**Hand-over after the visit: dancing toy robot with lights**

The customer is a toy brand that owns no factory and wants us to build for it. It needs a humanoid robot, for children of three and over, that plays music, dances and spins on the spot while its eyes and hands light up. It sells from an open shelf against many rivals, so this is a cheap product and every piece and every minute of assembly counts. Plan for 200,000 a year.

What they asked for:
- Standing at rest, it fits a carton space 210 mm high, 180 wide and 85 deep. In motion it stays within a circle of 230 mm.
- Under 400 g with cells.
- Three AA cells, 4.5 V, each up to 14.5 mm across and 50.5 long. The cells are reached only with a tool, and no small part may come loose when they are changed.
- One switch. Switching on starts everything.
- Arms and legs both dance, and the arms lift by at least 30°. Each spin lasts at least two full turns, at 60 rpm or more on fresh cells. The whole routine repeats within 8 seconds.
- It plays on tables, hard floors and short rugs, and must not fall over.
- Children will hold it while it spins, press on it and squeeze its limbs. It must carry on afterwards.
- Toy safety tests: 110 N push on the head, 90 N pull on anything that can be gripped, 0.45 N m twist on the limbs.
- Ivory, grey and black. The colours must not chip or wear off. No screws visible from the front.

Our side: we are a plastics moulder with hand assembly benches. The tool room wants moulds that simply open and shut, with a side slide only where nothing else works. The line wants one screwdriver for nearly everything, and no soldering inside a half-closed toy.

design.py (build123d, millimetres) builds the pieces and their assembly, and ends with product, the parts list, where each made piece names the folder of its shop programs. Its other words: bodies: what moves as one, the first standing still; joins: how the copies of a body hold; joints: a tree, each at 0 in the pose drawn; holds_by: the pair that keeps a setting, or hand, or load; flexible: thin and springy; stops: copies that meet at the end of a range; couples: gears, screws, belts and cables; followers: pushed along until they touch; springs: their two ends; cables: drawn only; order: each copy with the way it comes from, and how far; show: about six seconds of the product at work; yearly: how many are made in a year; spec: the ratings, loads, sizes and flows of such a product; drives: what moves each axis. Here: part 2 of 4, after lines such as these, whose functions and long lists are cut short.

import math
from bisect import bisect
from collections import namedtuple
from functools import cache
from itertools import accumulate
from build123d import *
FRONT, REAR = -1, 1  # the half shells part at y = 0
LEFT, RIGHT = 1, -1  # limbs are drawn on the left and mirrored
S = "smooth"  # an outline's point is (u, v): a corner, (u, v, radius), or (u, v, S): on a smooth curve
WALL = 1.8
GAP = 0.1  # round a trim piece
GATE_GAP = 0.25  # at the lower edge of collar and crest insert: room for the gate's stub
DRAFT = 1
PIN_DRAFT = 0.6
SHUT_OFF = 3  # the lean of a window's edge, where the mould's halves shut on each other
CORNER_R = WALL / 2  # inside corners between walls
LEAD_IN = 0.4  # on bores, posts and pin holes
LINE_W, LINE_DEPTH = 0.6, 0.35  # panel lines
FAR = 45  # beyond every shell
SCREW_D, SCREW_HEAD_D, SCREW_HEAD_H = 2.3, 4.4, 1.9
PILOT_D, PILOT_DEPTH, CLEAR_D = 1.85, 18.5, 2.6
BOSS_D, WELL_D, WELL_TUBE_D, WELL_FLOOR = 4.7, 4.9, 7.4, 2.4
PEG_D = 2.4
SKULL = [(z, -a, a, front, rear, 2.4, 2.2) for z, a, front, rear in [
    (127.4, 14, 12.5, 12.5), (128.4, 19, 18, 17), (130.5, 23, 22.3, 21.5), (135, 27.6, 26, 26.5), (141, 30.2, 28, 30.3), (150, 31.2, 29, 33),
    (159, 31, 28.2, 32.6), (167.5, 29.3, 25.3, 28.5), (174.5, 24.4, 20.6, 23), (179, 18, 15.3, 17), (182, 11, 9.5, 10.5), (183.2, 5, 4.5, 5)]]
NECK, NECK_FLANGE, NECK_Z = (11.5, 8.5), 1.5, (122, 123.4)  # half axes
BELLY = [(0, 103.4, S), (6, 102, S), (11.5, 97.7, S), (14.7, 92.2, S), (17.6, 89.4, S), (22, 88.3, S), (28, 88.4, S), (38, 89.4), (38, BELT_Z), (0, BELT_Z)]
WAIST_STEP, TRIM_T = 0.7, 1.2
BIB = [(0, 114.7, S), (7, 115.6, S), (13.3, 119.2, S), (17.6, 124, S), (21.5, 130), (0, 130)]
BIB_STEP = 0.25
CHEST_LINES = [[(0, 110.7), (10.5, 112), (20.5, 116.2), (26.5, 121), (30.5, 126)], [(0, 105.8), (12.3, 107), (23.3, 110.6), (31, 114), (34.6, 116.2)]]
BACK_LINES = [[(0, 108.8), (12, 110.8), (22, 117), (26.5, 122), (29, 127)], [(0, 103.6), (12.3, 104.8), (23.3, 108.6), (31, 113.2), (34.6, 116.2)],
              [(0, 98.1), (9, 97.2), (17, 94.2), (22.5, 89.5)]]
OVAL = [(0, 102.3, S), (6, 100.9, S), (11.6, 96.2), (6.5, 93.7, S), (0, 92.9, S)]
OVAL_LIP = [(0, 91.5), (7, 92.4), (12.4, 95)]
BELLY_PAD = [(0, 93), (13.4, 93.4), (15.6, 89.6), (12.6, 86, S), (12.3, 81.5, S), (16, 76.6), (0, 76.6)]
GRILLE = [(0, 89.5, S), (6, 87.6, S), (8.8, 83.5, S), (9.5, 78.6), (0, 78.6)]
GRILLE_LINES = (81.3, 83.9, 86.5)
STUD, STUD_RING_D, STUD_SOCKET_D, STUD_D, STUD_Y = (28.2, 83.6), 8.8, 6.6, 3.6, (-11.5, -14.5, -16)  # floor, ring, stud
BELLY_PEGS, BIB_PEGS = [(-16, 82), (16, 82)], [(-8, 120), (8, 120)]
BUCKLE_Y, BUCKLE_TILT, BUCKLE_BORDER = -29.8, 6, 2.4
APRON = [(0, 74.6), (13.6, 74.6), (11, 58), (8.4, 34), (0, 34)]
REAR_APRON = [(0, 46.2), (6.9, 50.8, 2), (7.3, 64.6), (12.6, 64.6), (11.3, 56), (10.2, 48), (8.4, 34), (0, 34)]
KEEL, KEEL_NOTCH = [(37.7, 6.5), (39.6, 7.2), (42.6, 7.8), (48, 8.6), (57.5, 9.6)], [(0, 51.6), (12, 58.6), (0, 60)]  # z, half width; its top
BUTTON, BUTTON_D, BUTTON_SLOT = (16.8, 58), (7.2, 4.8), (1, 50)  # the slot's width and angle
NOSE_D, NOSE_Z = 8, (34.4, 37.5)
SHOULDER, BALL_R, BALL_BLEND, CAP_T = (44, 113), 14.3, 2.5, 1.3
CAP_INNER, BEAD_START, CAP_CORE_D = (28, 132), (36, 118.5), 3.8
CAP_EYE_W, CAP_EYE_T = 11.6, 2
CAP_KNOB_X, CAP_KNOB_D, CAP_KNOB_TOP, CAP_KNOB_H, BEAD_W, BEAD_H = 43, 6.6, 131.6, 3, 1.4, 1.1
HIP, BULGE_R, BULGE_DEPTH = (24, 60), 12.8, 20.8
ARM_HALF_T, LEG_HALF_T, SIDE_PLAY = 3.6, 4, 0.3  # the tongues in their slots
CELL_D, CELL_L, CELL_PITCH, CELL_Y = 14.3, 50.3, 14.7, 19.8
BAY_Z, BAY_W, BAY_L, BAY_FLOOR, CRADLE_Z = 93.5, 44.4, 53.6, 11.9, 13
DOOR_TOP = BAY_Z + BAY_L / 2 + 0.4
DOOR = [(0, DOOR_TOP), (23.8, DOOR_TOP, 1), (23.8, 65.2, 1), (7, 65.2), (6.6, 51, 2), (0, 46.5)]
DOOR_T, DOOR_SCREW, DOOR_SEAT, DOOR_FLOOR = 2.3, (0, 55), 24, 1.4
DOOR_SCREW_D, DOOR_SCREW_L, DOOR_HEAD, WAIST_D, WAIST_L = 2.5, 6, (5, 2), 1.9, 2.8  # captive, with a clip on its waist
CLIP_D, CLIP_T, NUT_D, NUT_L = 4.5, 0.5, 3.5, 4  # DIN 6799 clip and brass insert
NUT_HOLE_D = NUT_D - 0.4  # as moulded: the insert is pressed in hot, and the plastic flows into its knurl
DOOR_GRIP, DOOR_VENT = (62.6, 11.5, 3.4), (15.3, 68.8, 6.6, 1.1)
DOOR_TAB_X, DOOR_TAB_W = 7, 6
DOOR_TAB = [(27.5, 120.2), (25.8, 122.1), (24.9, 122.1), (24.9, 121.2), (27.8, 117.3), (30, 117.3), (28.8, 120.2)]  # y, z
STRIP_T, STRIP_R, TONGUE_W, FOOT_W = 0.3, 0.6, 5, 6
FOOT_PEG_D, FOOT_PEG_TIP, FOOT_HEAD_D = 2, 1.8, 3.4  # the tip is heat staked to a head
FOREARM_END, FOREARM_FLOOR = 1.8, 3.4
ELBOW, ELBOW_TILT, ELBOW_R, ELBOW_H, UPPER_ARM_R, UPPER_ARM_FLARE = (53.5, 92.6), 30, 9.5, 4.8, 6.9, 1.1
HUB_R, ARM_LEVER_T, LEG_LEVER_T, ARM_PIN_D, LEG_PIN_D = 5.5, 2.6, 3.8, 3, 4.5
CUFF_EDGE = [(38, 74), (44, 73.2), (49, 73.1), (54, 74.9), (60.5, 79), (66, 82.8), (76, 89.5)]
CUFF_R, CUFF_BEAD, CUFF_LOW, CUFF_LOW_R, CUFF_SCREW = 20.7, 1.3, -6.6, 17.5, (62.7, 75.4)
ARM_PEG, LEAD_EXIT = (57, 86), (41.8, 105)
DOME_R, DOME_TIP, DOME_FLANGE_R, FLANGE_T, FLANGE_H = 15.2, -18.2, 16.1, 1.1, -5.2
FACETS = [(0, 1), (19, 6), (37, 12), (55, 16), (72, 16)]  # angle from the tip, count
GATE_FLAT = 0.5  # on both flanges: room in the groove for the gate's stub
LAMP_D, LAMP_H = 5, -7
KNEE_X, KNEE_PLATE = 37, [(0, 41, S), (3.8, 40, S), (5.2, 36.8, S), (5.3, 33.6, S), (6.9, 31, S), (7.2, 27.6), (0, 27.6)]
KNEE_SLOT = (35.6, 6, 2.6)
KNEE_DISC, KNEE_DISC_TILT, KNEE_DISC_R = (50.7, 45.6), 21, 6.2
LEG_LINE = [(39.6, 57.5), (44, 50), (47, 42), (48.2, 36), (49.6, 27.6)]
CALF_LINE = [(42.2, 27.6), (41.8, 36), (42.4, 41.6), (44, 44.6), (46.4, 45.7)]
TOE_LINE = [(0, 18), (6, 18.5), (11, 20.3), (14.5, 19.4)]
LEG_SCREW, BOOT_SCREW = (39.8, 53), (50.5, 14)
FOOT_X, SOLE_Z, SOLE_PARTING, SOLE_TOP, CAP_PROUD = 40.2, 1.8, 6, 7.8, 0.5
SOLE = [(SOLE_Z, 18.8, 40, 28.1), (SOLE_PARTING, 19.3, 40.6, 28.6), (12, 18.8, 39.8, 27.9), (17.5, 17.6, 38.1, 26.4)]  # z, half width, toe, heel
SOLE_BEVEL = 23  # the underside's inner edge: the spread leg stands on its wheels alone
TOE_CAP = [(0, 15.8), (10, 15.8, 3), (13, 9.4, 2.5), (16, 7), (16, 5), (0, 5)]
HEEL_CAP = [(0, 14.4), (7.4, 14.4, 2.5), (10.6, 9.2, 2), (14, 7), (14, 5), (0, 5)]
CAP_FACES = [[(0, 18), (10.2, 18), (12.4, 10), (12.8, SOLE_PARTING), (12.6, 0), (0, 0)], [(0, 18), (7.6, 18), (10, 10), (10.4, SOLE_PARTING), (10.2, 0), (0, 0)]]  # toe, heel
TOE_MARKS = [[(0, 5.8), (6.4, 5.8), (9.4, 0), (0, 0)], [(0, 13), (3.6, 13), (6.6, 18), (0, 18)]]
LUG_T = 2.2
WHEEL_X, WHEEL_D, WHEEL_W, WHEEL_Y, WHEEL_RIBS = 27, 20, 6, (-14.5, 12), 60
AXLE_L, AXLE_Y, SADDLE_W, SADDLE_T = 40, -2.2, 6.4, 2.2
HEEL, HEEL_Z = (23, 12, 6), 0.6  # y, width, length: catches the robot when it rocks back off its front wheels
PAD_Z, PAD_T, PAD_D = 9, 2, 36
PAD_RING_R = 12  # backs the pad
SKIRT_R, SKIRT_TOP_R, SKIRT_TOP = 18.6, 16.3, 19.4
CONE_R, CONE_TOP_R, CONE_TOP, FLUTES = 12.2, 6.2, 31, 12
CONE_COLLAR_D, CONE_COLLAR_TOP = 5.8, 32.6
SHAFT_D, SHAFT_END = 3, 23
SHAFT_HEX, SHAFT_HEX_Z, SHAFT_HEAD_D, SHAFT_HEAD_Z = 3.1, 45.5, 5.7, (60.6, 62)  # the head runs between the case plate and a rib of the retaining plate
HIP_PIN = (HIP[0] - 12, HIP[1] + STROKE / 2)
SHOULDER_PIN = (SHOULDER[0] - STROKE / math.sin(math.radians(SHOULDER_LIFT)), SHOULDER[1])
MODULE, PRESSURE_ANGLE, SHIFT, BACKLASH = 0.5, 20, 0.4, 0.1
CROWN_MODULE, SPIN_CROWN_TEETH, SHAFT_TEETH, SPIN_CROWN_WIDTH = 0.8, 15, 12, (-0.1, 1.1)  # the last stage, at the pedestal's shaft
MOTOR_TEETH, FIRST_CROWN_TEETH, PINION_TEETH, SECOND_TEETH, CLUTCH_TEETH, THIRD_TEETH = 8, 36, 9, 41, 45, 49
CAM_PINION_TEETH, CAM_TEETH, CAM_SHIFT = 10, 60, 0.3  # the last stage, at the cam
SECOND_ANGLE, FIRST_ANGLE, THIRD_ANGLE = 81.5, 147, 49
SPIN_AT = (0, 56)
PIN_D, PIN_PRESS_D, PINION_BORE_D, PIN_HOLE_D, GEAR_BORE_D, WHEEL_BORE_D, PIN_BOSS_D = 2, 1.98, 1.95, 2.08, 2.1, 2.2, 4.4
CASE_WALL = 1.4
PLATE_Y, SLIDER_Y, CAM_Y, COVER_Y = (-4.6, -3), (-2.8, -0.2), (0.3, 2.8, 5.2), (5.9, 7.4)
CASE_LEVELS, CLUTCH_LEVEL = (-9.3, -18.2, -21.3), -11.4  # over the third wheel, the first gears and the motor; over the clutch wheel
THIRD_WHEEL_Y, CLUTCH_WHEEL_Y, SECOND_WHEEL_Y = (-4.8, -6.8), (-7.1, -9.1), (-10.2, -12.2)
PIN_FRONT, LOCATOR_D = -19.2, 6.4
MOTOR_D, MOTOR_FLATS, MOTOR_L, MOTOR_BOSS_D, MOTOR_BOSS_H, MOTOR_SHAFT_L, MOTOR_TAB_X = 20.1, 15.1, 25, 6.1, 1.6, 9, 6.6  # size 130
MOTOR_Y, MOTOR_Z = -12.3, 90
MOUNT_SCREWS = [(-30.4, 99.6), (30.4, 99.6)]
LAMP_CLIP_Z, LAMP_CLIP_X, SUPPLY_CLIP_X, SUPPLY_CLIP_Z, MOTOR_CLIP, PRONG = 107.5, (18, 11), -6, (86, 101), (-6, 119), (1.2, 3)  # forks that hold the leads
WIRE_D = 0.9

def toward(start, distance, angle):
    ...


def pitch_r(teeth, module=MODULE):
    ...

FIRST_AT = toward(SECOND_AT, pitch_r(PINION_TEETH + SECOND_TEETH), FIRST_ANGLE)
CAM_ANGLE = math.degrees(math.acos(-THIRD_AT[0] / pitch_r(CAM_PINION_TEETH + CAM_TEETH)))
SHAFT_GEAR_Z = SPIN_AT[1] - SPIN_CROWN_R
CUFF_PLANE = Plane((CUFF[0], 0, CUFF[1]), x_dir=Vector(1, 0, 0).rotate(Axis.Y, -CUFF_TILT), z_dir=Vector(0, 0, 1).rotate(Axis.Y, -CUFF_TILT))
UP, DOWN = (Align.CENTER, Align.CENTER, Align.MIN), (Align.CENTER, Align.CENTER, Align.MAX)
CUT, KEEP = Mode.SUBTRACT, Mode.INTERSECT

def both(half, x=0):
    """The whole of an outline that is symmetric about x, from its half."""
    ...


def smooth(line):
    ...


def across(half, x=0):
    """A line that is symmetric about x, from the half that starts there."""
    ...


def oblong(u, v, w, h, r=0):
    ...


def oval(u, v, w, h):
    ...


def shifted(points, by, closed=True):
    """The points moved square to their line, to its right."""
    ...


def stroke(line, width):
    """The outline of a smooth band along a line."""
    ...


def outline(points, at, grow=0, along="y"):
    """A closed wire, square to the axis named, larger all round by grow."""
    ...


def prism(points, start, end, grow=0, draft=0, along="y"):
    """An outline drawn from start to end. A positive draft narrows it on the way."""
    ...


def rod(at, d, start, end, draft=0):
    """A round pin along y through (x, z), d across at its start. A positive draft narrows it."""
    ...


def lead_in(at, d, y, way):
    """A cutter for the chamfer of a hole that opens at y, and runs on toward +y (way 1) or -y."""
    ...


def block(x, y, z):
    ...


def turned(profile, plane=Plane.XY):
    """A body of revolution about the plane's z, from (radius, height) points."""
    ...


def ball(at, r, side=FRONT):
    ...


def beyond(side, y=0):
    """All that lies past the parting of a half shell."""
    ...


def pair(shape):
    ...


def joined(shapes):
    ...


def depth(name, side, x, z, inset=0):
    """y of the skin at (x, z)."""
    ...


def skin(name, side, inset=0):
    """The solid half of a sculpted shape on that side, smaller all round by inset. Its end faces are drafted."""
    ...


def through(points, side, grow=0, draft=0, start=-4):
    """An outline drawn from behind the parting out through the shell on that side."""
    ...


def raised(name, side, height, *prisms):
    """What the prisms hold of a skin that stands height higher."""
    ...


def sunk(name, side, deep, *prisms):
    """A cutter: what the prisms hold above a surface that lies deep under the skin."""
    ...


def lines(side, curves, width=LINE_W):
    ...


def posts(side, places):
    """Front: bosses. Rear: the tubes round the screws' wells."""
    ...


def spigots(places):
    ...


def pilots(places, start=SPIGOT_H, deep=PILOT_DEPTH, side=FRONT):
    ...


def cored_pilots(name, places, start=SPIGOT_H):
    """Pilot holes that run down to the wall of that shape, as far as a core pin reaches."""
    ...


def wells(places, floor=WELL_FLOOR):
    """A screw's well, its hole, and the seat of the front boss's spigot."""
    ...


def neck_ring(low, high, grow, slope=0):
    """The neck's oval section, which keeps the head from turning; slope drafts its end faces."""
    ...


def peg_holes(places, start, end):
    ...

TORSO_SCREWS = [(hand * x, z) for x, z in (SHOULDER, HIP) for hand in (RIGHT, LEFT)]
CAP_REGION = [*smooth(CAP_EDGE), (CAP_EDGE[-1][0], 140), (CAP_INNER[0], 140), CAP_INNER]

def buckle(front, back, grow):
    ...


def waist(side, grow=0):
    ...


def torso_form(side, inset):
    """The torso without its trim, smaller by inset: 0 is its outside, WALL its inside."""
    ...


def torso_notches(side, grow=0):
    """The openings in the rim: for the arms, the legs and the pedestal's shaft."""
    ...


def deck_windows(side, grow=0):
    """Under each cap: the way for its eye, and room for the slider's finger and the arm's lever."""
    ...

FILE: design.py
def eye_ribs():
    """They fill the caps' front eyes, as the screws' tubes fill the rear ones."""
    r, start = WELL_TUBE_D / 2, -ARM_HALF_T - SIDE_PLAY
    hub = turned([(0, 0), (r - 0.6, 0), (r, 0.6), (r + 0.2, 12), (0, 12)], Plane((SHOULDER[0], start, SHOULDER[1]), x_dir=(0, 0, 1), z_dir=(0, -1, 0)))
    return pair(hub.intersect(prism(oblong(*SHOULDER, 1.1, 10), start + 1, -FAR, draft=-PIN_DRAFT)).solids()[0])


def tube_chamfers():
    """The limbs and caps are put on over these."""
    r = WELL_TUBE_D / 2
    return [turned([(r - LEAD_IN - 0.1, -0.1), (r + 0.4, -0.1), (r + 0.4, LEAD_IN + 0.4)], Plane((x, 0, z), x_dir=(0, 0, 1), z_dir=(0, 1, 0))) for x, z in TORSO_SCREWS]


def fork(at, upright):
    """The outlines of two prongs, between which two leads lie side by side."""
    out = WIRE_D + PRONG[0] / 2 + 0.05
    return [oblong(at[0] + way * out, at[1], *PRONG) if upright else oblong(at[0], at[1] + way * out, *PRONG[::-1]) for way in (1, -1)]


def lead_clips():
    """On the back of the cell bay. The retaining plate closes them, and so keeps the leads out of the linkage."""
    forks = [*(fork((hand * x, LAMP_CLIP_Z), False) for hand in (LEFT, RIGHT) for x in LAMP_CLIP_X), *(fork((SUPPLY_CLIP_X, z), True) for z in SUPPLY_CLIP_Z)]
    rest = oblong(0, BAY_Z - BAY_L / 2, 10, PRONG[0])  # the gearbox's lower end lies on this rib
    return [prism(prong, BAY_FLOOR - WALL / 2, COVER_Y[1] + gap, draft=PIN_DRAFT) for prongs, gap in (*((f, 0.3) for f in forks), ([rest], 0.05)) for prong in prongs]


def hip_gussets(side):
    """They stiffen the posts on which the legs turn."""
    return pair(prism(oblong(*HIP, 1.1, 15), side * (LEG_HALF_T + 2 * SIDE_PLAY), side * FAR, draft=-PIN_DRAFT))


def nose():
    return turned([(0, NOSE_Z[0] - 0.3), (NOSE_D / 2 - 0.6, NOSE_Z[0]), (NOSE_D / 2, NOSE_Z[0] + 1), (NOSE_D / 2, NOSE_Z[1]), (0, NOSE_Z[1] + 0.3)])


def keel():
    """The ridge that runs down the front of the pelvis."""
    def rib(z, half):
        edge, middle = depth("torso", FRONT, half, z) - 1.1, depth("torso", FRONT, 0, z) - 1.9
        return outline([(-half - 0.2, edge + 3), (-half, edge), (0, middle), (half, edge), (half + 0.2, edge + 3)], z, along="z")
    return Solid.make_loft([rib(*r) for r in KEEL]).cut(through(both(KEEL_NOTCH), FRONT, 0, -DRAFT, 15))


def buttons():
    """Two dummy screw heads: a ring round a slotted disc."""
    (ring, hollow), (wide, angle) = BUTTON_D, BUTTON_SLOT
    slot = stroke([toward(BUTTON, way * hollow, angle) for way in (1, -1)], wide)
    rims = pair(rod(BUTTON, ring, -12, -FAR).cut(rod(BUTTON, hollow, -11, -FAR)))
    discs = pair(rod(BUTTON, hollow + 0.4, -12, -FAR).cut(prism(slot, -11, -FAR - 1)))
    return [raised("torso", FRONT, 1.1, *rims), raised("torso", FRONT, 0.6, *(half for disc in discs for half in disc.solids()))]


def make_torso_front():
    side, mouth = FRONT, CASE_LEVELS[1] - 0.1
    with BuildPart() as room:
        add(torso_form(side, WALL))
        add(deck_windows(side))
        add([*posts(side, TORSO_SCREWS), *hip_gussets(side), *eye_ribs()], mode=CUT)
        add(rod(SPIN_AT, LOCATOR_D + 2.8, mouth, -FAR, -DRAFT).cut(rod(SPIN_AT, LOCATOR_D + 0.1, mouth + 0.2, -FAR, PIN_DRAFT), lead_in(SPIN_AT, LOCATOR_D + 0.1, mouth, -1)), mode=CUT)  # locates the gear case
    with BuildPart() as shell:
        add(torso_form(side, 0))
        add(raised("torso", side, 0.7, through(both(APRON), side, 0.3, PIN_DRAFT)))
        add(buckle(-0.7, 1, -BUCKLE_BORDER))
        for trim in (*buttons(), keel()):
            add(trim)
        add(sunk("torso", side, LINE_DEPTH, *lines(side, [across(line) for line in CHEST_LINES])), mode=CUT)
        add(room.part, mode=CUT)
        add(nose())
        add([*torso_notches(side), *peg_holes(BELLY_PEGS + BIB_PEGS, -15, -FAR)], mode=CUT)
        add(beyond(side), mode=CUT)
        add(spigots(TORSO_SCREWS))
        add([*pilots(TORSO_SCREWS[:2], deep=BALL_R - WALL), *pilots(TORSO_SCREWS[2:])], mode=CUT)
    return shell.part


def half_turn(at):
    """The place opposite in the cell bay."""
    return -at[0], 2 * BAY_Z - at[1]


FOOT_Z = BAY_Z + BAY_L / 2 - 4.4
CONTACT_PEGS = [(-CELL_PITCH / 2, FOOT_Z), (CELL_PITCH / 2 + 0.6, FOOT_Z - 3.4)]
CONTACT_WIRE = (CELL_PITCH + 3.4, FOOT_Z)


def door_pockets(grow=0):
    """Room under the skin for the door's two tabs."""
    (y0, z0), (y1, z1) = DOOR_TAB[:2]
    slant = lambda z: (y0 + 0.1 + (z - z0) * (y1 - y0) / (z1 - z0), z)
    under = prism([(y0 + 0.4, z0 - 2), (y0 + 0.4, DOOR_TOP + 0.15), slant(DOOR_TOP + 0.2), slant(z1 + 2), (0, z1 + 2), (0, z0 - 2)], -20, 20, grow, along="x")
    return list(joined(prism(oblong(hand * DOOR_TAB_X, DOOR_TOP + 0.7, DOOR_TAB_W + 0.5, 2.6), y0 + 1, BAY_FLOOR - 4, grow, -SHUT_OFF) for hand in (LEFT, RIGHT)).intersect(under).solids())


def cradles(start, end, width):
    """Two ribs, hollowed to the cells."""
    ribs = [prism(oblong(0, BAY_Z + way * CRADLE_Z, width, 1.3), start, end, draft=DRAFT) for way in (1, -1)]
    return joined(ribs).cut(*(Solid.make_cylinder(CELL_D / 2 + GAP, BAY_L, Plane((k * CELL_PITCH, CELL_Y, BAY_Z - BAY_L / 2))) for k in (-1, 0, 1))).solids()


def neck_ribs():
    """Five ribs carry a push on the head to the cell bay, and the inner three bear on the neck's flange."""
    ribs = [prism(oblong(x, DOOR_TOP + 5.5, 1.2, 10), -4, FAR, draft=-PIN_DRAFT) for x in (0, *(hand * (NECK[0] + out) for hand in (LEFT, RIGHT) for out in (0.8, 4.6)))]
    return joined(ribs).cut(prism(oblong(0, NECK_Z[1] - 4.85, 2 * (NECK[0] + NECK_FLANGE + 1), 10), BAY_FLOOR - WALL + 0.1, -5, draft=-PIN_DRAFT)).solids()


NUT_Y = DOOR_SEAT + DOOR_FLOOR - WAIST_L
DOOR_BOSS_D = DOOR_HEAD[0] + 2.8


def door_nut_seat():
    """From outside: the pocket for the door's boss, room for the screw's clip, and the moulded hole for the brass insert."""
    r, deep = NUT_HOLE_D / 2, NUT_Y - NUT_L - 1
    shape = [(0, deep), (r, deep), (r, NUT_Y - LEAD_IN), (NUT_D / 2, NUT_Y), (CLIP_D / 2 + 0.4, NUT_Y), (CLIP_D / 2 + 0.45, DOOR_SEAT),
             (DOOR_BOSS_D / 2 + 0.3, DOOR_SEAT), (DOOR_BOSS_D / 2 + 0.7, FAR), (0, FAR)]
    return turned(shape, Plane((DOOR_SCREW[0], 0, DOOR_SCREW[1]), x_dir=(0, 0, 1), z_dir=(0, 1, 0)))


def torso_rear(head_d):
    """The tips of the contacts' pegs are spread to head_d."""
    side, foot = REAR, BAY_FLOOR + STRIP_T
    with BuildPart() as room:
        add(torso_form(side, WALL))
        add(deck_windows(side))
        add([*posts(side, TORSO_SCREWS), *(rod(at, BOSS_D, COVER_Y[1], FAR, -PIN_DRAFT) for at in MOUNT_SCREWS)], mode=CUT)
        add([rod(DOOR_SCREW, d, y, FAR, -DRAFT) for d, y in ((2 * NUT_D, NUT_Y - NUT_L - 2.4), (CLIP_D + 3.6, NUT_Y - 1.4), (DOOR_BOSS_D + 3.4, DOOR_SEAT - 1.5))], mode=CUT)
        add([*neck_ribs(), *hip_gussets(side), *lead_clips()], mode=CUT)
    with BuildPart() as shell:
        add(torso_form(side, 0))
        add(raised("torso", side, 0.7, through(both(REAR_APRON), side, 0.1, PIN_DRAFT)))
        add(sunk("torso", side, LINE_DEPTH, *lines(side, [across(line) for line in BACK_LINES[:2]])), mode=CUT)
        add(room.part, mode=CUT)
        add(nose())
        add(cradles(BAY_FLOOR - 0.5, CELL_Y - 3.4, BAY_W + 1))
        pegs = [place for at in CONTACT_PEGS for place in (at, half_turn(at))]
        add([rod(at, FOOT_PEG_D, BAY_FLOOR - 0.5, foot) for at in pegs])
        add([rod(at, head_d, foot, foot + FOOT_PEG_TIP * (FOOT_PEG_D / head_d) ** 2) for at in pegs])
        add([rod(at, 2, BAY_FLOOR - 3, BAY_FLOOR + 1) for at in (CONTACT_WIRE, half_turn(CONTACT_WIRE))], mode=CUT)
        add([*torso_notches(side), *door_pockets(), door_nut_seat(), *pilots(MOUNT_SCREWS, COVER_Y[1], PILOT_DEPTH - 1, side)], mode=CUT)
        add([beyond(side), *wells(TORSO_SCREWS), *tube_chamfers()], mode=CUT)
    return shell.part


def make_torso_rear():
    return torso_rear(FOOT_HEAD_D)


def make_cell_door():
    side, (grip_z, grip_w, grip_h) = REAR, DOOR_GRIP
    with BuildPart() as door:
        add(raised("torso", side, 0, prism(both(DOOR), BAY_FLOOR, FAR, -0.3)))
        add(sunk("torso", side, WAIST_STEP, waist(side)), mode=CUT)
        add(sunk("torso", side, LINE_DEPTH, *lines(side, [across(line) for line in BACK_LINES])), mode=CUT)
        add(sunk("torso", side, 1.3, through(oblong(0, grip_z, grip_w, grip_h, 0.6), side)), mode=CUT)  # for a fingernail
        add(skin("torso", side, DOOR_T), mode=CUT)
        add(raised("torso", side, -1, rod(DOOR_SCREW, DOOR_BOSS_D, DOOR_SEAT, FAR, -DRAFT)))
        add(raised("torso", side, -DOOR_T + 0.6, *cradles(FAR - 10, CELL_Y + 5.4, 2 * CELL_PITCH + 6)))
        add(pair(prism(DOOR_TAB, DOOR_TAB_X - DOOR_TAB_W / 2, DOOR_TAB_X + DOOR_TAB_W / 2, along="x")))
        add([rod(DOOR_SCREW, DOOR_HEAD[0] + 0.3, DOOR_SEAT + DOOR_FLOOR, FAR, -DRAFT), rod(DOOR_SCREW, DOOR_SCREW_D + 0.3, 0, FAR), through(oval(*DOOR_VENT), side)], mode=CUT)
    return door.part


def trim_pegs(places, step):
    pegs = [rod(at, PEG_D - 0.1, depth("torso", FRONT, *at, step + TRIM_T + WALL) + 0.4, -FAR, -PIN_DRAFT) for at in places]
    return raised("torso", FRONT, -step - TRIM_T / 2, *pegs)


def make_belly_panel():
    side, (floor, ring, stud) = FRONT, STUD_Y
    with BuildPart() as studs:
        add(rod(STUD, STUD_RING_D, 1, ring, DRAFT))
        add(rod(STUD, STUD_SOCKET_D, floor, -FAR, -DRAFT), mode=CUT)
        add([rod(STUD, STUD_D, floor + 1, stud, DRAFT), Solid.make_sphere(STUD_D / 2 - 0.1, Plane((STUD[0], stud, STUD[1]), z_dir=(0, 1, 0)))])
    with BuildPart() as panel:
        add(raised("torso", side, -WAIST_STEP, through(both(BELLY), side, -GAP)))
        add(raised("torso", side, -0.15, through(both(BELLY_PAD), side, start=10)))
        add(raised("torso", side, 0.45, through(both(OVAL), side, start=10), through(stroke(across(OVAL_LIP), 1.4), side, start=10), through(both(GRILLE), side, start=10)))
        add(sunk("torso", side, 0.05, *(through(oblong(0, z, 20, LINE_W), side) for z in GRILLE_LINES)), mode=CUT)
        add(pair(studs.part))
        add(skin("torso", side, WAIST_STEP + TRIM_T), mode=CUT)
        add(beyond(side, -GAP), mode=CUT)
        add(trim_pegs(BELLY_PEGS, WAIST_STEP))
    return panel.part


def make_collar():
    with BuildPart() as collar:
        add(raised("torso", FRONT, -BIB_STEP, through(both(BIB), FRONT, -GAP)))
        add(skin("torso", FRONT, BIB_STEP + TRIM_T), mode=CUT)
        add([beyond(FRONT, -GAP), neck_ring(NECK_Z[0], SKULL[2][0], 2 * GAP)], mode=CUT)
        add(trim_pegs(BIB_PEGS, BIB_STEP))
        split(bisect_by=Plane.XY.offset(BIB[0][1] + GATE_GAP))
    return collar.part


def cap_eye_bore():
    return rod(SHOULDER, WELL_TUBE_D + 0.4, -FAR, FAR)


def cap_eyes():
    """One on each side of the arm's hub. The shoulder's post runs through both, and takes a 90 N pull at 7 MPa in them."""
    (x, z), r, top = SHOULDER, CAP_EYE_W / 2, SHOULDER[1] + BALL_R - CAP_T
    face = prism([(x - r - 0.2, top), (x - r, z - r, r - 0.2), (x + r, z - r, r - 0.2), (x + r + 0.2, top)], -FAR, FAR)
    plates = joined(prism(oblong(x, side * (ARM_HALF_T + CAP_EYE_T / 2), 2 * CAP_EYE_W, CAP_EYE_T), top, z - CAP_EYE_W, draft=PIN_DRAFT, along="z") for side in (FRONT, REAR))
    return joined(joined(plates.intersect(face).solids()).intersect(ball(SHOULDER, BALL_R - CAP_T / 2)).solids()).cut(cap_eye_bore()).solids()


def make_shoulder_cap():
    """Drawn on the left shoulder; turned half round, it fits the right one."""
    r, foot, axis = CAP_KNOB_D / 2, CAP_KNOB_TOP - CAP_KNOB_H, Plane((CAP_KNOB_X, 0, 0))
    with BuildPart() as cap:
        add(ball(SHOULDER, BALL_R))
        add(turned([(0, foot - 8), (r + 7.2, foot - 8), (r + 4.2, foot - 3.2, S), (r + 0.3, foot), (r - 0.1, CAP_KNOB_TOP, 1.1), (1.9, CAP_KNOB_TOP),
                    (1.6, CAP_KNOB_TOP - 0.5), (0.9, CAP_KNOB_TOP + 0.2, 1.2), (0, CAP_KNOB_TOP + 0.2)], axis))
        with Locations(axis), PolarLocations(0, 4, 45):
            add(prism([(r - 1, foot - 1), (r + 1.2, foot - 1), (r + 0.5, CAP_KNOB_TOP - 1, 0.5), (r - 1, CAP_KNOB_TOP - 0.8)], -0.6, 0.6))
        with Locations((CAP_KNOB_X, 0, CAP_KNOB_TOP - 1.8)):
            Cone(CAP_CORE_D / 2 + 0.1, CAP_CORE_D / 2 - 0.05, 8, align=DOWN, mode=CUT)
        add(ball(SHOULDER, BALL_R - CAP_T), mode=CUT)
        add(prism(CAP_REGION, -FAR, FAR, -GAP / 2), mode=KEEP)
        add(cap_eyes())
    return cap.part


# A contact lies with its foot on the bay's floor (z = 0), and its tongues stand at +y, where the cells end at y = 0.
TONGUE_ANGLES, TONGUE_TIP = (99.5, -35), 2.2
TONGUE_ROOT = 0.95  # behind the cell's end; the first bend starts 0.4 before this
FOOT_EDGE = FOOT_Z - BAY_Z - CELL_L / 2 - FOOT_W / 2 + 0.4


def tongue_path():
    """The middle line of a tongue as (y, z, radius)."""
    r, lean = STRIP_R + STRIP_T / 2, math.radians(TONGUE_ANGLES[0])
    knee = (TONGUE_ROOT + r * math.tan(lean / 2) - 0.4, STRIP_T / 2)
    reach = (STRIP_T / 2 - 0.04 - knee[0]) / math.cos(lean)
    crown = toward(knee, reach, TONGUE_ANGLES[0])
    return [(-1.5, STRIP_T / 2), (*knee, r), (*crown, r), toward(crown, TONGUE_TIP, sum(TONGUE_ANGLES))]


def contact(foot, tongues, holes):
    path = tongue_path()
    with BuildPart() as part:
        add(prism(foot, 0, STRIP_T, along="z"))
        section = [*shifted(path, STRIP_T / 2, False), *shifted(path, -STRIP_T / 2, False)[::-1]]
        add([prism(section, x - TONGUE_W / 2, x + TONGUE_W / 2, along="x") for x in tongues])
        for x, y, d in holes:
            with Locations((x, y)):
                Cylinder(d / 2, 2, mode=CUT)
    return part.part


def on_foot(at):
    return -at[0], at[1] - BAY_Z - CELL_L / 2


FOOT_TOP = -0.6
BRIDGE_FOOT = [(-4, FOOT_EDGE, 1), (CELL_PITCH + 4, FOOT_EDGE, 1), (CELL_PITCH + 4, FOOT_TOP, 0.5), (-4, FOOT_TOP, 0.5)]
END_FOOT = [(-CELL_PITCH - 5.6, FOOT_EDGE - 3.4, 1), (-5.4, FOOT_EDGE - 3.4, 1), (-5.4, FOOT_TOP, 0.5), (-CELL_PITCH - 5.6, FOOT_TOP, 0.5)]
FOOT_HOLE_D = FOOT_PEG_D + 0.2
BRIDGE_CONTACT = (BRIDGE_FOOT, (0, CELL_PITCH), [(*on_foot(CONTACT_PEGS[0]), FOOT_HOLE_D)])  # foot, tongues, holes

END_CONTACT = (END_FOOT, (-CELL_PITCH,), [(*on_foot(CONTACT_PEGS[1]), FOOT_HOLE_D), (*on_foot(CONTACT_WIRE), 1)])


def make_bridge_contact():
    return contact(*BRIDGE_CONTACT)


def make_end_contact():
    return contact(*END_CONTACT)


# ---------------------------------------------------------------- arms

def lever(pivot, pin, pin_d, thick):
    """The lever on a limb's rear half, which carries the pin that the slider moves."""
    angle = math.degrees(math.atan2(pin[1] - pivot[1], pin[0] - pivot[0]))
    root, tip = min(pin_d + 1.5, HUB_R - 0.3), 0.8 * pin_d
    web = [toward(pivot, root, angle + 90), toward(pin, tip - 0.1, angle + 90), toward(pin, tip - 0.1, angle - 90), toward(pivot, root, angle - 90)]
    return [prism(web, -2, thick, draft=PIN_DRAFT), rod(pin, 2 * tip, -2, thick, PIN_DRAFT)]


def drive_pin(pin, d):
    return rod(pin, d, 1, SLIDER_Y[0] + 0.1, PIN_DRAFT)


def hub_bore(side, at, face):
    d = (BOSS_D if side == FRONT else WELL_TUBE_D) + 0.4
    return [rod(at, d, -side * 5, side * 8, -PIN_DRAFT), lead_in(at, d + 0.15, side * face, -side)]


ELBOW_PLANE = Plane((ELBOW[0], 0, ELBOW[1]), x_dir=(0, 1, 0), z_dir=Vector(0, 0, 1).rotate(Axis.Y, -ELBOW_TILT))
ARM_TONGUE = [(SHOULDER[0] - 4.2, SHOULDER[1]), (SHOULDER[0] + 4.2, SHOULDER[1]), (52, 98.4), (54.6, 91.6), (48, 91.6), (43.6, 97.6)]


def elbow_plane(side):
    return Plane(ELBOW_PLANE.origin, x_dir=(0, -side, 0), z_dir=ELBOW_PLANE.z_dir)


@cache
def arm_form(side, inset):
    """The left arm, smaller by inset."""
    r, ring, h = UPPER_ARM_R - inset, ELBOW_R - inset, ELBOW_H / 2 - inset * 0.8
    top = [(r, 12)] if inset else [(r, 5), (r + UPPER_ARM_FLARE, 7), (r + UPPER_ARM_FLARE, 12)]  # the flare is solid, and the end wall thick, where the tongue stands on them
    with BuildPart() as form:
        add(turned([(0, -6), (r, -6), (r, -h - 0.2), (ring, -h, h * 0.85), (ring, h, h * 0.85), (r, h + 0.2), *top, (0, 12)], elbow_plane(side)))
        add(rod(SHOULDER, 2 * (BALL_R + 0.5 + 1.6 * inset), -side * 12, side * 12, -DRAFT), mode=CUT)
        add(skin("forearm", side, inset))
        add(prism(ARM_TONGUE, -side * 2, side * (ARM_HALF_T - inset * 0.9), -inset * 1.05, DRAFT))
        if inset:
            add(rod(SHOULDER, 2 * HUB_R - 2.2 + inset, -side * 5, side * 5), mode=CUT)
        else:
            add(rod(SHOULDER, 2 * HUB_R, -side * 2.5, side * ARM_HALF_T, DRAFT))
    return form.part


def under_forearm(side, h):
    return CUFF_PLANE * prism(oblong(0, h - 5, 60, 10), -side * 4, side * 30, draft=-DRAFT)


def arm_notches(side):
    """The lower end; at the rear, also the way out for the lamp's leads."""
    return [under_forearm(side, FOREARM_END), *[prism(oblong(*LEAD_EXIT, 4.6, 2.6), -3, ARM_HALF_T - WALL * 0.9, draft=DRAFT)] * (side == REAR)]


def arm_wire_way(side):
    return CUFF_PLANE * prism(oblong(-1, FOREARM_END + 1, 10, 5), side * 3.5, -side * 3, draft=-SHUT_OFF)


@cache
def arm_half(side):
    with BuildPart() as room:
        add(arm_form(side, WALL))
        add(under_forearm(side, FOREARM_FLOOR), mode=CUT)  # a floor braces the end in the cuff
        add(rod(ARM_PEG, PEG_D + (2.2 if side == FRONT else 0.8), -side * 4, side * FAR, -DRAFT), mode=CUT)
    with BuildPart() as half:
        add(arm_form(side, 0))
        if side == REAR:
            add(lever(SHOULDER, SHOULDER_PIN, ARM_PIN_D, ARM_LEVER_T))
        add(room.part, mode=CUT)
        add(arm_wire_way(side), mode=CUT)
        add([*arm_notches(side), *hub_bore(side, SHOULDER, ARM_HALF_T), rod(CUFF_SCREW, (BOSS_D if side == FRONT else WELL_TUBE_D) + 0.5, 0, side * FAR)], mode=CUT)
        add(beyond(side), mode=CUT)
        if side == REAR:
            add([drive_pin(SHOULDER_PIN, ARM_PIN_D), rod(ARM_PEG, PEG_D, 1, -3)])
        else:
            add(rod(ARM_PEG, PEG_D + 0.15, 1, -3.4), mode=CUT)
            add(rod(ARM_PEG, PEG_D - 0.3, -3, -8, DRAFT), mode=CUT)
    return half.part


CUFF_WALL = WALL + GAP
GROOVE_TOP = FLANGE_H + 2 * FLANGE_T + 0.1


def cuff_plane(side):
    return Plane(CUFF_PLANE.origin, x_dir=(0, -side, 0), z_dir=CUFF_PLANE.z_dir)


def above_cuff(side):
    return through([*smooth(CUFF_EDGE), (CUFF_EDGE[-1][0], 105), (CUFF_EDGE[0][0], 105)], side, 0, -DRAFT)


@cache
def cuff_form(side, inset):
    """The left cuff, smaller by inset, before its top is cut."""
    b, low = CUFF_BEAD, CUFF_LOW_R - inset
    if inset >= WALL:  # the groove holds the flanges of dome and lamp carrier
        lip, groove = DOME_R + GAP, DOME_FLANGE_R + GAP
        ring = [(0, -12), (lip, -12), (lip, FLANGE_H), (groove, FLANGE_H + 0.02), (groove, GROOVE_TOP), (lip - 0.5, GROOVE_TOP + 0.05), (lip - 0.5, GROOVE_TOP + 1.2), (16.6, GROOVE_TOP + 1.4), (16.6, 1.2), (0, 1.2)]
    elif inset:
        ring = [(0, -12), (low, -12), (low, CUFF_LOW), (18.2, -1), (17.6, 1), (0, 1)]
    else:
        ring = [(0, CUFF_LOW - 1), (low, CUFF_LOW, 0.6), (CUFF_R - 1.4, -b), (CUFF_R, -b + 0.15, b * 0.8), (CUFF_R, b - 0.15, b * 0.8), (CUFF_R - 3.6, b + 0.2), (0, b + 0.2)]
    with BuildPart() as form:
        add(skin("forearm", side, round(inset - CUFF_WALL, 2)))
        add(CUFF_PLANE * block((-30, 30), (-30, 30), (-10, 0.7)), mode=CUT)
        add(turned(ring, cuff_plane(side)))
    return form.part


@cache
def cuff_half(side):
    with BuildPart() as room:
        add(cuff_form(side, WALL))
        add(posts(side, [CUFF_SCREW]), mode=CUT)
    with BuildPart() as half:
        add(cuff_form(side, 0))
        add(raised("forearm", side, CUFF_WALL + 0.6, *(CUFF_PLANE * through(oblong(x, 2.8, 8, 3.6), side) for x in (-18.4, 19))))  # pads over the rim
        add(room.part, mode=CUT)
        add(above_cuff(side), mode=CUT)
        add(beyond(side), mode=CUT)
        if side == FRONT:
            add(spigots([CUFF_SCREW]))
            add(pilots([CUFF_SCREW], deep=14.5), mode=CUT)
        else:
            add(wells([CUFF_SCREW]), mode=CUT)
    return half.part


def make_dome():
    """Drawn about the cuff's axis."""
    rise = FLANGE_H - DOME_TIP
    r = (DOME_R ** 2 + rise ** 2) / (2 * rise)
    centre = Vector(0, 0, DOME_TIP + r - 0.4)
    with BuildPart() as dome:
        with Locations(centre):
            Sphere(r - 0.05)
        split(bisect_by=Plane.XY.offset(FLANGE_H + 0.5), keep=Keep.BOTTOM)
        for ring, (angle, count) in enumerate(FACETS):
            for k in range(count):
                way = Vector(0, 0, -1).rotate(Axis.Y, angle).rotate(Axis.Z, (k + ring / 2) * 360 / count)
                split(bisect_by=Plane(centre + way * (r - 0.5), z_dir=way), keep=Keep.BOTTOM)
        with Locations((0, 0, FLANGE_H)):
            Cylinder(DOME_FLANGE_R, FLANGE_T, align=UP)
        with Locations(centre):
            Sphere(r - 1.7, mode=CUT)
        split(bisect_by=Plane.YZ.offset(DOME_FLANGE_R - GATE_FLAT), keep=Keep.BOTTOM)
    return dome.part


def make_lamp_carrier():
    """Drawn about the cuff's axis. The lamp is pushed in from above, down to its flange."""
    low, top, bore = FLANGE_H + FLANGE_T, FLANGE_H + 2 * FLANGE_T, LAMP_D / 2 + 0.03
    with BuildPart() as carrier:
        with BuildSketch(Plane.XZ):
            Polygon((bore, LAMP_H), (bore, LAMP_H - 3.5), (4.2, LAMP_H - 3.5), (4.5, low), (DOME_FLANGE_R, low), (DOME_FLANGE_R, top), (3.3, top), (3.2, LAMP_H), align=None)
        revolve(axis=Axis.Z)
        split(bisect_by=Plane.YZ.offset(DOME_FLANGE_R - GATE_FLAT), keep=Keep.BOTTOM)
    return carrier.part


# ---------------------------------------------------------------- legs

HIP_SOCKET_R = BULGE_R + 0.4
LEG_TONGUE_SPAN = (-104, 42)
WHEEL_AT = (WHEEL_X, WHEEL_D / 2)


def hip_socket(side, inset):
    """The leg's top is hollowed round the hip's bulge, and clears the pelvis."""
    arc = [(*toward(HIP, HIP_SOCKET_R, a), S) for a in range(-75, 31, 15)]
    return prism([(19.5, 40.6), (24.6, 46.75), *arc, toward(HIP, HIP_SOCKET_R, 45), (15, 72), (15, 40.6)], -side * 5, side * 20, inset, -DRAFT)


def leg_tongue(side, inset):
    low, high = LEG_TONGUE_SPAN
    arc = [toward(HIP, BULGE_R - 0.2, a) for a in (12, 22, 32, high)]
    points = [toward(HIP, 4, 150), toward(HIP, 4.6, 220), toward(HIP, 14, low + 16), toward(HIP, 18.5, -70), toward(HIP, 18.5, -30), toward(HIP, 14, -2), *smooth(arc)]
    return prism(points, -side * 2, side * (LEG_HALF_T - inset), -inset * 0.8, DRAFT)


@cache
def leg_form(side, inset):
    """The left leg with its boot, smaller by inset, before its bottom is cut."""
    with BuildPart() as form:
        add(skin("shin", side, inset))
        add(hip_socket(side, inset), mode=CUT)
        add(skin("ankle", side, inset))
        add(skin("boot", side, inset))
        add(leg_tongue(side, inset))
        if inset:
            add(rod(HIP, 2 * HUB_R - 2.2 + inset, -side * 5, side * 5), mode=CUT)
        else:
            add(rod(HIP, 2 * HUB_R, -side * 2.5, side * LEG_HALF_T, DRAFT))
    return form.part


def sole_room(side, grow=0):
    """Where the sole, with its toe or heel cap, takes the boot's place."""
    cap = both(TOE_CAP if side == FRONT else HEEL_CAP, FOOT_X)
    return [prism(oblong(FOOT_X, SOLE_TOP - 5, 60, 10), 0, side * FAR, draft=-PIN_DRAFT), prism(cap, side * 19.5, side * FAR, grow, -PIN_DRAFT)]


def cap_window(side):
    """The boot's opening for the sole's cap. Where it cuts into the front boss, its face leans."""
    window, leaning = sole_room(side, GAP)[1], prism(both(TOE_CAP, FOOT_X), -31, -19, 0.25, SHUT_OFF)
    return window.cut(rod(BOOT_SCREW, WELL_TUBE_D, -19.2, -30.8).cut(leaning)) if side == FRONT else window


def wheel_slot(y):
    return prism(oblong(y, 6, WHEEL_W + 1.4, 2 * WHEEL_D - 10), -20, WHEEL_X + 2.5, draft=PIN_DRAFT, along="x")


@cache
def leg_half(side):
    screws, wheel_y = [LEG_SCREW, BOOT_SCREW], WHEEL_Y[side > 0]
    disc = Plane((KNEE_DISC[0], 0, KNEE_DISC[1]), x_dir=(0, -side, 0), z_dir=Vector(1, 0, 0).rotate(Axis.Y, -KNEE_DISC_TILT))
    with BuildPart() as room:
        add(leg_form(side, WALL))
        add(posts(side, screws), mode=CUT)
        add(prism(oblong(WHEEL_X, WHEEL_AT[1] + PIN_D / 2 + 7.05, 1.4, 14), wheel_y + side * WHEEL_W / 2, side * FAR, draft=-PIN_DRAFT), mode=CUT)  # these ribs hold the axle down and stop its end
        add(prism(oblong(WHEEL_X - 0.1, WHEEL_AT[1] + 1.6, 1.1, 3.2), AXLE_Y + side * (AXLE_L / 2 + 0.15), side * FAR, draft=-PIN_DRAFT), mode=CUT)
    with BuildPart() as half:
        add(leg_form(side, 0))
        add(turned([(0, -3.2), (KNEE_DISC_R + 0.4, -3.2), (KNEE_DISC_R, 0, 0.7), (KNEE_DISC_R - 2, 0.3), (1, 0.5), (0, 0.5)], disc))
        if side == FRONT:
            add(raised("shin", side, 0.6, through(both(KNEE_PLATE, KNEE_X), side, start=8)))
            add(sunk("shin", side, -0.1, through(oval(KNEE_X, *KNEE_SLOT), side)), mode=CUT)
            add(sunk("boot", side, LINE_DEPTH, through(stroke(across(TOE_LINE, FOOT_X - 0.6), LINE_W), side, draft=-PIN_DRAFT, start=10)), mode=CUT)
        else:
            add(lever(HIP, HIP_PIN, LEG_PIN_D, LEG_LEVER_T))
        add(sunk("shin", side, LINE_DEPTH, *lines(side, [LEG_LINE if side == FRONT else CALF_LINE])), mode=CUT)
        add(room.part, mode=CUT)
        for cutter in (sole_room(side)[0], cap_window(side)):
            add(cutter, mode=CUT)
        add([wheel_slot(wheel_y), *hub_bore(side, HIP, LEG_HALF_T)], mode=CUT)
        add(beyond(side), mode=CUT)
        add(rod(BOOT_SCREW, WELL_TUBE_D + 1.2, -side, side * LUG_T / 2), mode=CUT)  # the sole's lug is clamped here
        if side == FRONT:
            add(spigots(screws[:1]))
            add([*cored_pilots("shin", [LEG_SCREW]), *pilots([BOOT_SCREW], -LUG_T / 2, 16)], mode=CUT)
        else:
            add(drive_pin(HIP_PIN, LEG_PIN_D))
            add([*wells(screws[:1]), rod(BOOT_SCREW, CLEAR_D, 0, 5), rod(BOOT_SCREW, WELL_D, LUG_T / 2 + WALL, FAR, -PIN_DRAFT)], mode=CUT)
    return half.part


def sole_plan(half, toe, heel):
    turns = [k * math.pi / 12 for k in range(24)]
    full = lambda v: math.copysign(abs(v) ** (2 / 3), v)
    return [(FOOT_X - half * full(round(math.cos(t), 9)), (toe if t > math.pi else heel) * full(round(math.sin(t), 9)), S) for t in turns]


def sole_skin(inset=0):
    return Solid.make_loft([outline(sole_plan(*(v - inset for v in r[1:])), r[0], along="z") for r in SOLE])


def sole_bevel(inset=0):
    """A cutter that leaves the inner edge as far inside the wheels' tread as the flat of the sole is."""
    touch = toward(WHEEL_AT, WHEEL_AT[1] - SOLE_Z - inset, -90 - SOLE_BEVEL)
    high, low = toward(touch, WHEEL_D / 2, 180 - SOLE_BEVEL), toward(touch, WHEEL_D / 2, -SOLE_BEVEL)
    return prism([high, low, (high[0], low[1])], -FAR, FAR)


def sole_pocket(grow=0):
    with BuildPart() as pocket:
        add(prism(sole_plan(SOLE[1][1] - 2.2, SOLE[1][2] - 2.9, SOLE[1][3] - 2.6), SOLE_Z + WALL - grow, 20, grow, -PIN_DRAFT, "z"))
        add(sole_bevel(WALL - grow), mode=CUT)
        if not grow:
            fillet(pocket.edges().filter_by(Axis.Y), 2 * WALL)
            fillet(pocket.faces().sort_by(SortBy.AREA)[-1].edges().filter_by_position(Axis.Z, 0, SOLE_TOP), CORNER_R)
    return pocket.part


def wheel_wells():
    return [prism(oblong(WHEEL_X - 5, y, WHEEL_D + 11, WHEEL_W + 0.7), 0, 20, draft=-PIN_DRAFT, along="z") for y in WHEEL_Y]


def lug_slot():
    """The boot's screw passes through this arch; a blade from below forms it."""
    x, top, half = BOOT_SCREW[0], BOOT_SCREW[1] + SCREW_D / 2 + 0.05, SCREW_D / 2 + 0.1
    foot = half + top * math.tan(math.radians(SHUT_OFF))
    arch = prism([(x - foot, 0), (x + foot, 0), (x + half, top, 1.2), (x - half, top, 1.2)], -LUG_T, LUG_T)
    return arch.intersect(prism(oblong(x, 0, 9, LUG_T + 0.1), top + 1, -1, draft=-SHUT_OFF, along="z")).solids()[0]


@cache
def sole():
    """The left sole."""
    with BuildPart() as above:  # what is cut away over the band, between the caps
        add([prism(oblong(FOOT_X, SOLE_TOP + 10, 60, 20), 0, side * FAR, draft=PIN_DRAFT) for side in (FRONT, REAR)])
        add([sole_room(side)[1] for side in (FRONT, REAR)], mode=CUT)
    with BuildPart() as part:
        add(sole_skin())
        add(joined(prism(both(face, FOOT_X), side * 20, side * FAR) for side, face in zip((FRONT, REAR), CAP_FACES)).intersect(sole_skin(-CAP_PROUD)).solids())
        add(joined(prism(both(mark, FOOT_X), -20, -FAR) for mark in TOE_MARKS).cut(sole_skin(0.15)), mode=CUT)
        add(above.part, mode=CUT)
        add(sole_bevel(), mode=CUT)
        add(sole_pocket(), mode=CUT)
        add(prism(oval(FOOT_X, *HEEL), SOLE_Z + 0.1, HEEL_Z, draft=10, along="z"))
        floor, top = SOLE_Z + WALL - 0.5, WHEEL_AT[1] + PIN_D / 2 - 0.1
        add([prism(oblong(WHEEL_X, y - side * (WHEEL_W + SADDLE_T + 1) / 2, SADDLE_W, SADDLE_T), floor, top, draft=PIN_DRAFT, along="z") for side, y in zip((FRONT, REAR), WHEEL_Y)])  # the axle's saddles
        add(prism(oval(WHEEL_X, WHEEL_AT[1] + 2, PIN_D + 0.1, PIN_D + 4.04), AXLE_Y - AXLE_L / 2 - 0.15, AXLE_Y + AXLE_L / 2 + 0.15), mode=CUT)
        x, z = BOOT_SCREW
        lug = prism([(x - 3.8, floor), (x + 3.8, floor), (x + 3.1, z + 3, 2.9), (x - 3.1, z + 3, 2.9)], -LUG_T, LUG_T)
        add(lug.intersect(prism(oblong(x, 0, 9, LUG_T - 0.14), z + 4, floor - 1, draft=-PIN_DRAFT, along="z")).solids())
        add([*wheel_wells(), lug_slot()], mode=CUT)
    return part.part


def make_wheel():
    """Drawn about z."""
    r = WHEEL_D / 2
    tread = [toward((0, 0), r - 0.2 * (k % 3 == 2), (k // 3 + (0, 0.3, 0.65)[k % 3]) * 360 / WHEEL_RIBS) for k in range(3 * WHEEL_RIBS)]
    with BuildPart() as wheel:
        add(prism(tread, -WHEEL_W / 2, WHEEL_W / 2, along="z"))
        with BuildSketch(Plane.XY.offset(WHEEL_W / 2)):
            Circle(r - 1.3)
            Circle(2.3, mode=CUT)
        extrude(amount=WALL - WHEEL_W, taper=DRAFT, mode=CUT)
        add(bore(WHEEL_BORE_D, -WHEEL_W / 2), mode=CUT)
    return wheel.part


def make_left_arm_front():
    return arm_half(FRONT)


def make_left_arm_rear():
    return arm_half(REAR)


def make_right_arm_front():
    return mirror(arm_half(FRONT), Plane.YZ)


def make_right_arm_rear():
    return mirror(arm_half(REAR), Plane.YZ)


def make_left_cuff_front():
    return cuff_half(FRONT)


def make_left_cuff_rear():
    return cuff_half(REAR)


def make_right_cuff_front():
    return mirror(cuff_half(FRONT), Plane.YZ)


def make_right_cuff_rear():
    return mirror(cuff_half(REAR), Plane.YZ)


def make_left_leg_front():
    return leg_half(FRONT)


def make_left_leg_rear():
    return leg_half(REAR)


def make_right_leg_front():
    return mirror(leg_half(FRONT), Plane.YZ)


def make_right_leg_rear():
    return mirror(leg_half(REAR), Plane.YZ)


def make_left_sole():
    return sole()


def make_right_sole():
    return mirror(sole(), Plane.YZ)


# ---------------------------------------------------------------- pedestal

PEDESTAL_Z = PAD_Z + PAD_T


def pedestal_form(inset):
    trough = SKIRT_TOP - 1.8 - inset
    skirt = [(SKIRT_R - 0.05, PEDESTAL_Z + 1), (SKIRT_TOP_R, SKIRT_TOP, 0.6), (SKIRT_TOP_R - 1.7, SKIRT_TOP, 0.6), (SKIRT_TOP_R - 2, trough)] if not inset else [(SKIRT_TOP_R + 0.5 - inset * 0.8, trough)]
    return turned([(0, PEDESTAL_Z - inset), (SKIRT_R - inset * 0.8, PEDESTAL_Z - inset), *skirt, (CONE_R - inset, trough), (CONE_TOP_R - inset * 0.7, CONE_TOP - inset, 1), (0, CONE_TOP - inset)])


def make_pedestal():
    with BuildPart() as cone:
        add(pedestal_form(0))
        slant = Vector(CONE_TOP_R - CONE_R, 0, CONE_TOP - SKIRT_TOP + 1.8)
        flute = Solid.make_cone(1.5, 1.2, slant.length, Plane(Vector(CONE_R + 1.15, 0, SKIRT_TOP - 1.3) + slant * 0.06, z_dir=slant))
        with PolarLocations(0, FLUTES):
            add(flute, mode=CUT)
        add(pedestal_form(WALL), mode=CUT)
        add(turned([(PAD_RING_R - 0.55, PEDESTAL_Z), (PAD_RING_R + 0.55, PEDESTAL_Z), (PAD_RING_R + 0.65, SKIRT_TOP - 3), (PAD_RING_R - 0.65, SKIRT_TOP - 3)]))
        with Locations((0, 0, SHAFT_END - 1.5)):
            Cone(CONE_COLLAR_D / 2 - 0.15, CONE_COLLAR_D / 2, CONE_TOP - 0.5 - SHAFT_END + 1.5, align=UP)
        with Locations((0, 0, CONE_COLLAR_TOP)):
            Cylinder(CONE_COLLAR_D / 2, CONE_COLLAR_TOP - CONE_TOP + 0.2, align=DOWN)
            CounterSinkHole(SHAFT_D / 2 - 0.015, SHAFT_D / 2 + 0.3, CONE_COLLAR_TOP - SHAFT_END, 90)
    return cone.part


def make_pad():
    with BuildPart() as pad:
        Cylinder(PAD_D / 2, PAD_T, align=UP)
    return pad.part


def make_pedestal_shaft():
    """Its head hangs in the slider, its hexagon slides in the shaft gear, and its knurled end is pressed into the cone."""
    with BuildPart() as shaft:
        with Locations((0, 0, SHAFT_END)):
            Cylinder(SHAFT_D / 2, SHAFT_HEX_Z - SHAFT_END, align=UP)
        chamfer(shaft.edges().sort_by(Axis.Z)[0], 0.3)
        with BuildSketch(Plane.XY.offset(SHAFT_HEX_Z)):
            RegularPolygon(SHAFT_HEX / 2, 6, major_radius=False)
        extrude(amount=SHAFT_HEAD_Z[0] - SHAFT_HEX_Z)
        with Locations((0, 0, SHAFT_HEAD_Z[0])):
            Cylinder(SHAFT_HEAD_D / 2, SHAFT_HEAD_Z[1] - SHAFT_HEAD_Z[0], align=UP)
        fillet(shaft.edges().sort_by(Axis.Z)[-1], 0.5)
    return shaft.part


# ---------------------------------------------------------------- gears. Each is drawn about z, with z = -y of the robot

def tooth_angle(teeth, shift, r, module):
    """Half the angle that an involute tooth spans at the radius r, in radians."""
    pressure = math.radians(PRESSURE_ANGLE)
    roll = math.acos(min(pitch_r(teeth, module) * math.cos(pressure) / r, 1))
    play = BACKLASH * (0.4 if shift > 0 else 1.2) / module
    return (math.pi / 2 + 2 * shift * math.tan(pressure) - play) / teeth + math.tan(pressure) - pressure - math.tan(roll) + roll


def teeth_ring(teeth, shift, start, end, phase=0, module=MODULE):
    """A spur gear between two heights, with a tooth on the angle phase."""
    tip = pitch_r(teeth, module) + module * (shift + (0.9 if teeth > CAM_PINION_TEETH else teeth / 12))
    root = pitch_r(teeth, module) + module * (shift - 1.25)
    base = max(pitch_r(teeth, module) * math.cos(math.radians(PRESSURE_ANGLE)), root)
    radii = [root, (base + tip) / 2 if base - root < 0.15 else base + 0.2, tip]
    edges = []
    for k in range(teeth):
        flank = lambda way, n=k: [Vector(*toward((0, 0), r, phase + n * 360 / teeth + way * math.degrees(tooth_angle(teeth, shift, r, module))), start) for r in radii]
        edges += [Edge.make_three_point_arc(*flank(-1)), Edge.make_line(flank(-1)[-1], flank(1)[-1]), Edge.make_three_point_arc(*flank(1)[::-1]), Edge.make_line(flank(1)[0], flank(-1, k + 1)[0])]
    return Solid.extrude(Face(Wire(edges)), (0, 0, end - start))


def crown_levels(pinion, shift, module=MODULE):
    """How far the tips and roots of a crown wheel lie from its pinion's axis."""
    return pitch_r(pinion, module) + module * (shift - 0.8), pitch_r(pinion, module) + module * (shift + 1.2)


def crown_tooth(teeth, pinion, shift, axis_z, width, module=MODULE):
    """One face tooth, on +x, for a pinion whose axis crosses at the height axis_z. Its pressure angle rises outward."""
    def rack(r):
        rolling = r * pinion / teeth
        slope = math.tan(math.acos(pitch_r(teeth, module) * math.cos(math.radians(PRESSURE_ANGLE)) / r))
        half = rolling * (math.pi / pinion - tooth_angle(pinion, shift, rolling, module)) - BACKLASH * 1.4 * module
        tip, root = crown_levels(pinion, shift, module)
        at = lambda level, way: (way * min(half + (level - rolling) * slope, r * math.pi / teeth - 0.24 * module), axis_z + level)
        return outline([at(tip, -1), at(tip, 1), at(root + 0.05, 1), at(root + 0.05, -1)], r, along="x")
    return Solid.make_loft([rack(pitch_r(teeth, module) + w) for w in width], ruled=True)


def meshed(phase, teeth, other, angle):
    """The phase of a gear that meshes with one of this phase, and lies in that direction from it."""
    return angle + 180 + 180 / other - (phase - angle) * teeth / other


MOTOR_SHIFT, SHAFT_SHIFT = 0.4, 0.2
SECOND_PHASE = meshed(0, CLUTCH_TEETH, PINION_TEETH, SECOND_ANGLE)
FIRST_PHASE = meshed(SECOND_PHASE, SECOND_TEETH, PINION_TEETH, FIRST_ANGLE)
THIRD_PHASE = meshed(SECOND_PHASE, PINION_TEETH, THIRD_TEETH, THIRD_ANGLE)
CAM_PHASE = meshed(THIRD_PHASE, CAM_PINION_TEETH, CAM_TEETH, CAM_ANGLE)
MOTOR_PHASE = 270 + 180 / MOTOR_TEETH - (FIRST_PHASE - 90) * FIRST_CROWN_TEETH / MOTOR_TEETH
(THIRD_BACK, THIRD_FRONT), (CLUTCH_BACK, CLUTCH_FRONT) = ((-y for y in wheel) for wheel in (THIRD_WHEEL_Y, CLUTCH_WHEEL_Y))
SPIN_TIPS, SPIN_DISC = crown_levels(SHAFT_TEETH, SHAFT_SHIFT, CROWN_MODULE)
CASE_FLOOR = -CASE_LEVELS[1] - CASE_WALL
FIRST_DISC = -MOTOR_Y + crown_levels(MOTOR_TEETH, MOTOR_SHIFT)[1]
FIRST_BACK = FIRST_DISC + 1.2
END_PLAY, THRUST_PLAY = 0.2, 0.08  # the second on the side to which a crown wheel is pushed


def tube(d, start, end, draft=0):
    """A round body on the z axis, d across at its start. A positive draft narrows it."""
    return rod((0, 0), d, start, end, draft).rotate(Axis.X, 90)


def bore(d, mouth):
    """A straight bore, with a lead-in where it opens at the height mouth: upward if that is above 0."""
    way, r = math.copysign(1, mouth), d / 2
    return turned([(0, -way * FAR), (r, -way * FAR), (r, mouth - way * 0.3), (r + 0.4, mouth + way * 0.1), (0, mouth + way * 0.1)])


PINION_W, PINION_HUB_D = 4, 3.8
PINION_TOP = FIRST_AT[1] + pitch_r(FIRST_CROWN_TEETH) + 2.6
PINION_FLOOR = MOTOR_Z - MOTOR_SHAFT_L - PINION_TOP + PINION_W


def make_motor_pinion():
    """It is pressed on until the motor's shaft meets the floor of its bore, which has a vent."""
    with BuildPart() as pinion:
        add([teeth_ring(MOTOR_TEETH, MOTOR_SHIFT, 0, PINION_W), tube(PINION_HUB_D, 0.1, PINION_FLOOR - 0.9, DRAFT)])
        add(bore(PINION_BORE_D, PINION_W).intersect(tube(PINION_HUB_D, PINION_FLOOR, FAR)).solids(), mode=CUT)
        Hole(0.5)
    return pinion.part


def make_first_gear():
    with BuildPart() as gear:
        add(tube(2 * pitch_r(FIRST_CROWN_TEETH) + 2, FIRST_DISC, FIRST_BACK))
        add([tube(5, FIRST_DISC + 1, CASE_FLOOR - THRUST_PLAY), teeth_ring(PINION_TEETH, SHIFT, -SECOND_WHEEL_Y[0] - 0.4, FIRST_DISC + 0.1)])
        with PolarLocations(0, FIRST_CROWN_TEETH):
            add(crown_tooth(FIRST_CROWN_TEETH, MOTOR_TEETH, MOTOR_SHIFT, -MOTOR_Y, (-0.3, 0.9)))
        add(bore(GEAR_BORE_D, CASE_FLOOR - THRUST_PLAY), mode=CUT)
    return gear.part


def make_second_gear():
    back, front = (-y for y in SECOND_WHEEL_Y)
    with BuildPart() as gear:
        add([teeth_ring(SECOND_TEETH, -SHIFT, back, front), teeth_ring(PINION_TEETH, SHIFT, THIRD_BACK, back + 0.1), tube(5, back + 1, front + 1)])
        add(bore(GEAR_BORE_D, front + 1), mode=CUT)
    return gear.part


THIRD_BODY_D = 6.3


def make_third_gear():
    """Its pinion reaches through the case plate to the cam."""
    with BuildPart() as gear:
        add([teeth_ring(THIRD_TEETH, -SHIFT, THIRD_BACK, THIRD_FRONT), tube(5, THIRD_BACK + 1, THIRD_FRONT + 1)])
        add([tube(THIRD_BODY_D, -CAM_Y[1] + 0.4, THIRD_BACK + 0.1, -PIN_DRAFT), teeth_ring(CAM_PINION_TEETH, CAM_SHIFT, END_PLAY - COVER_Y[0], -CAM_Y[1] + 0.5)])
        add(bore(GEAR_BORE_D, THIRD_FRONT + 1), mode=CUT)
    return gear.part


SHAFT_HUB_D, SHAFT_GEAR_FACE = 5.6, (SHAFT_GEAR_Z - 1.8, SHAFT_GEAR_Z + 1)
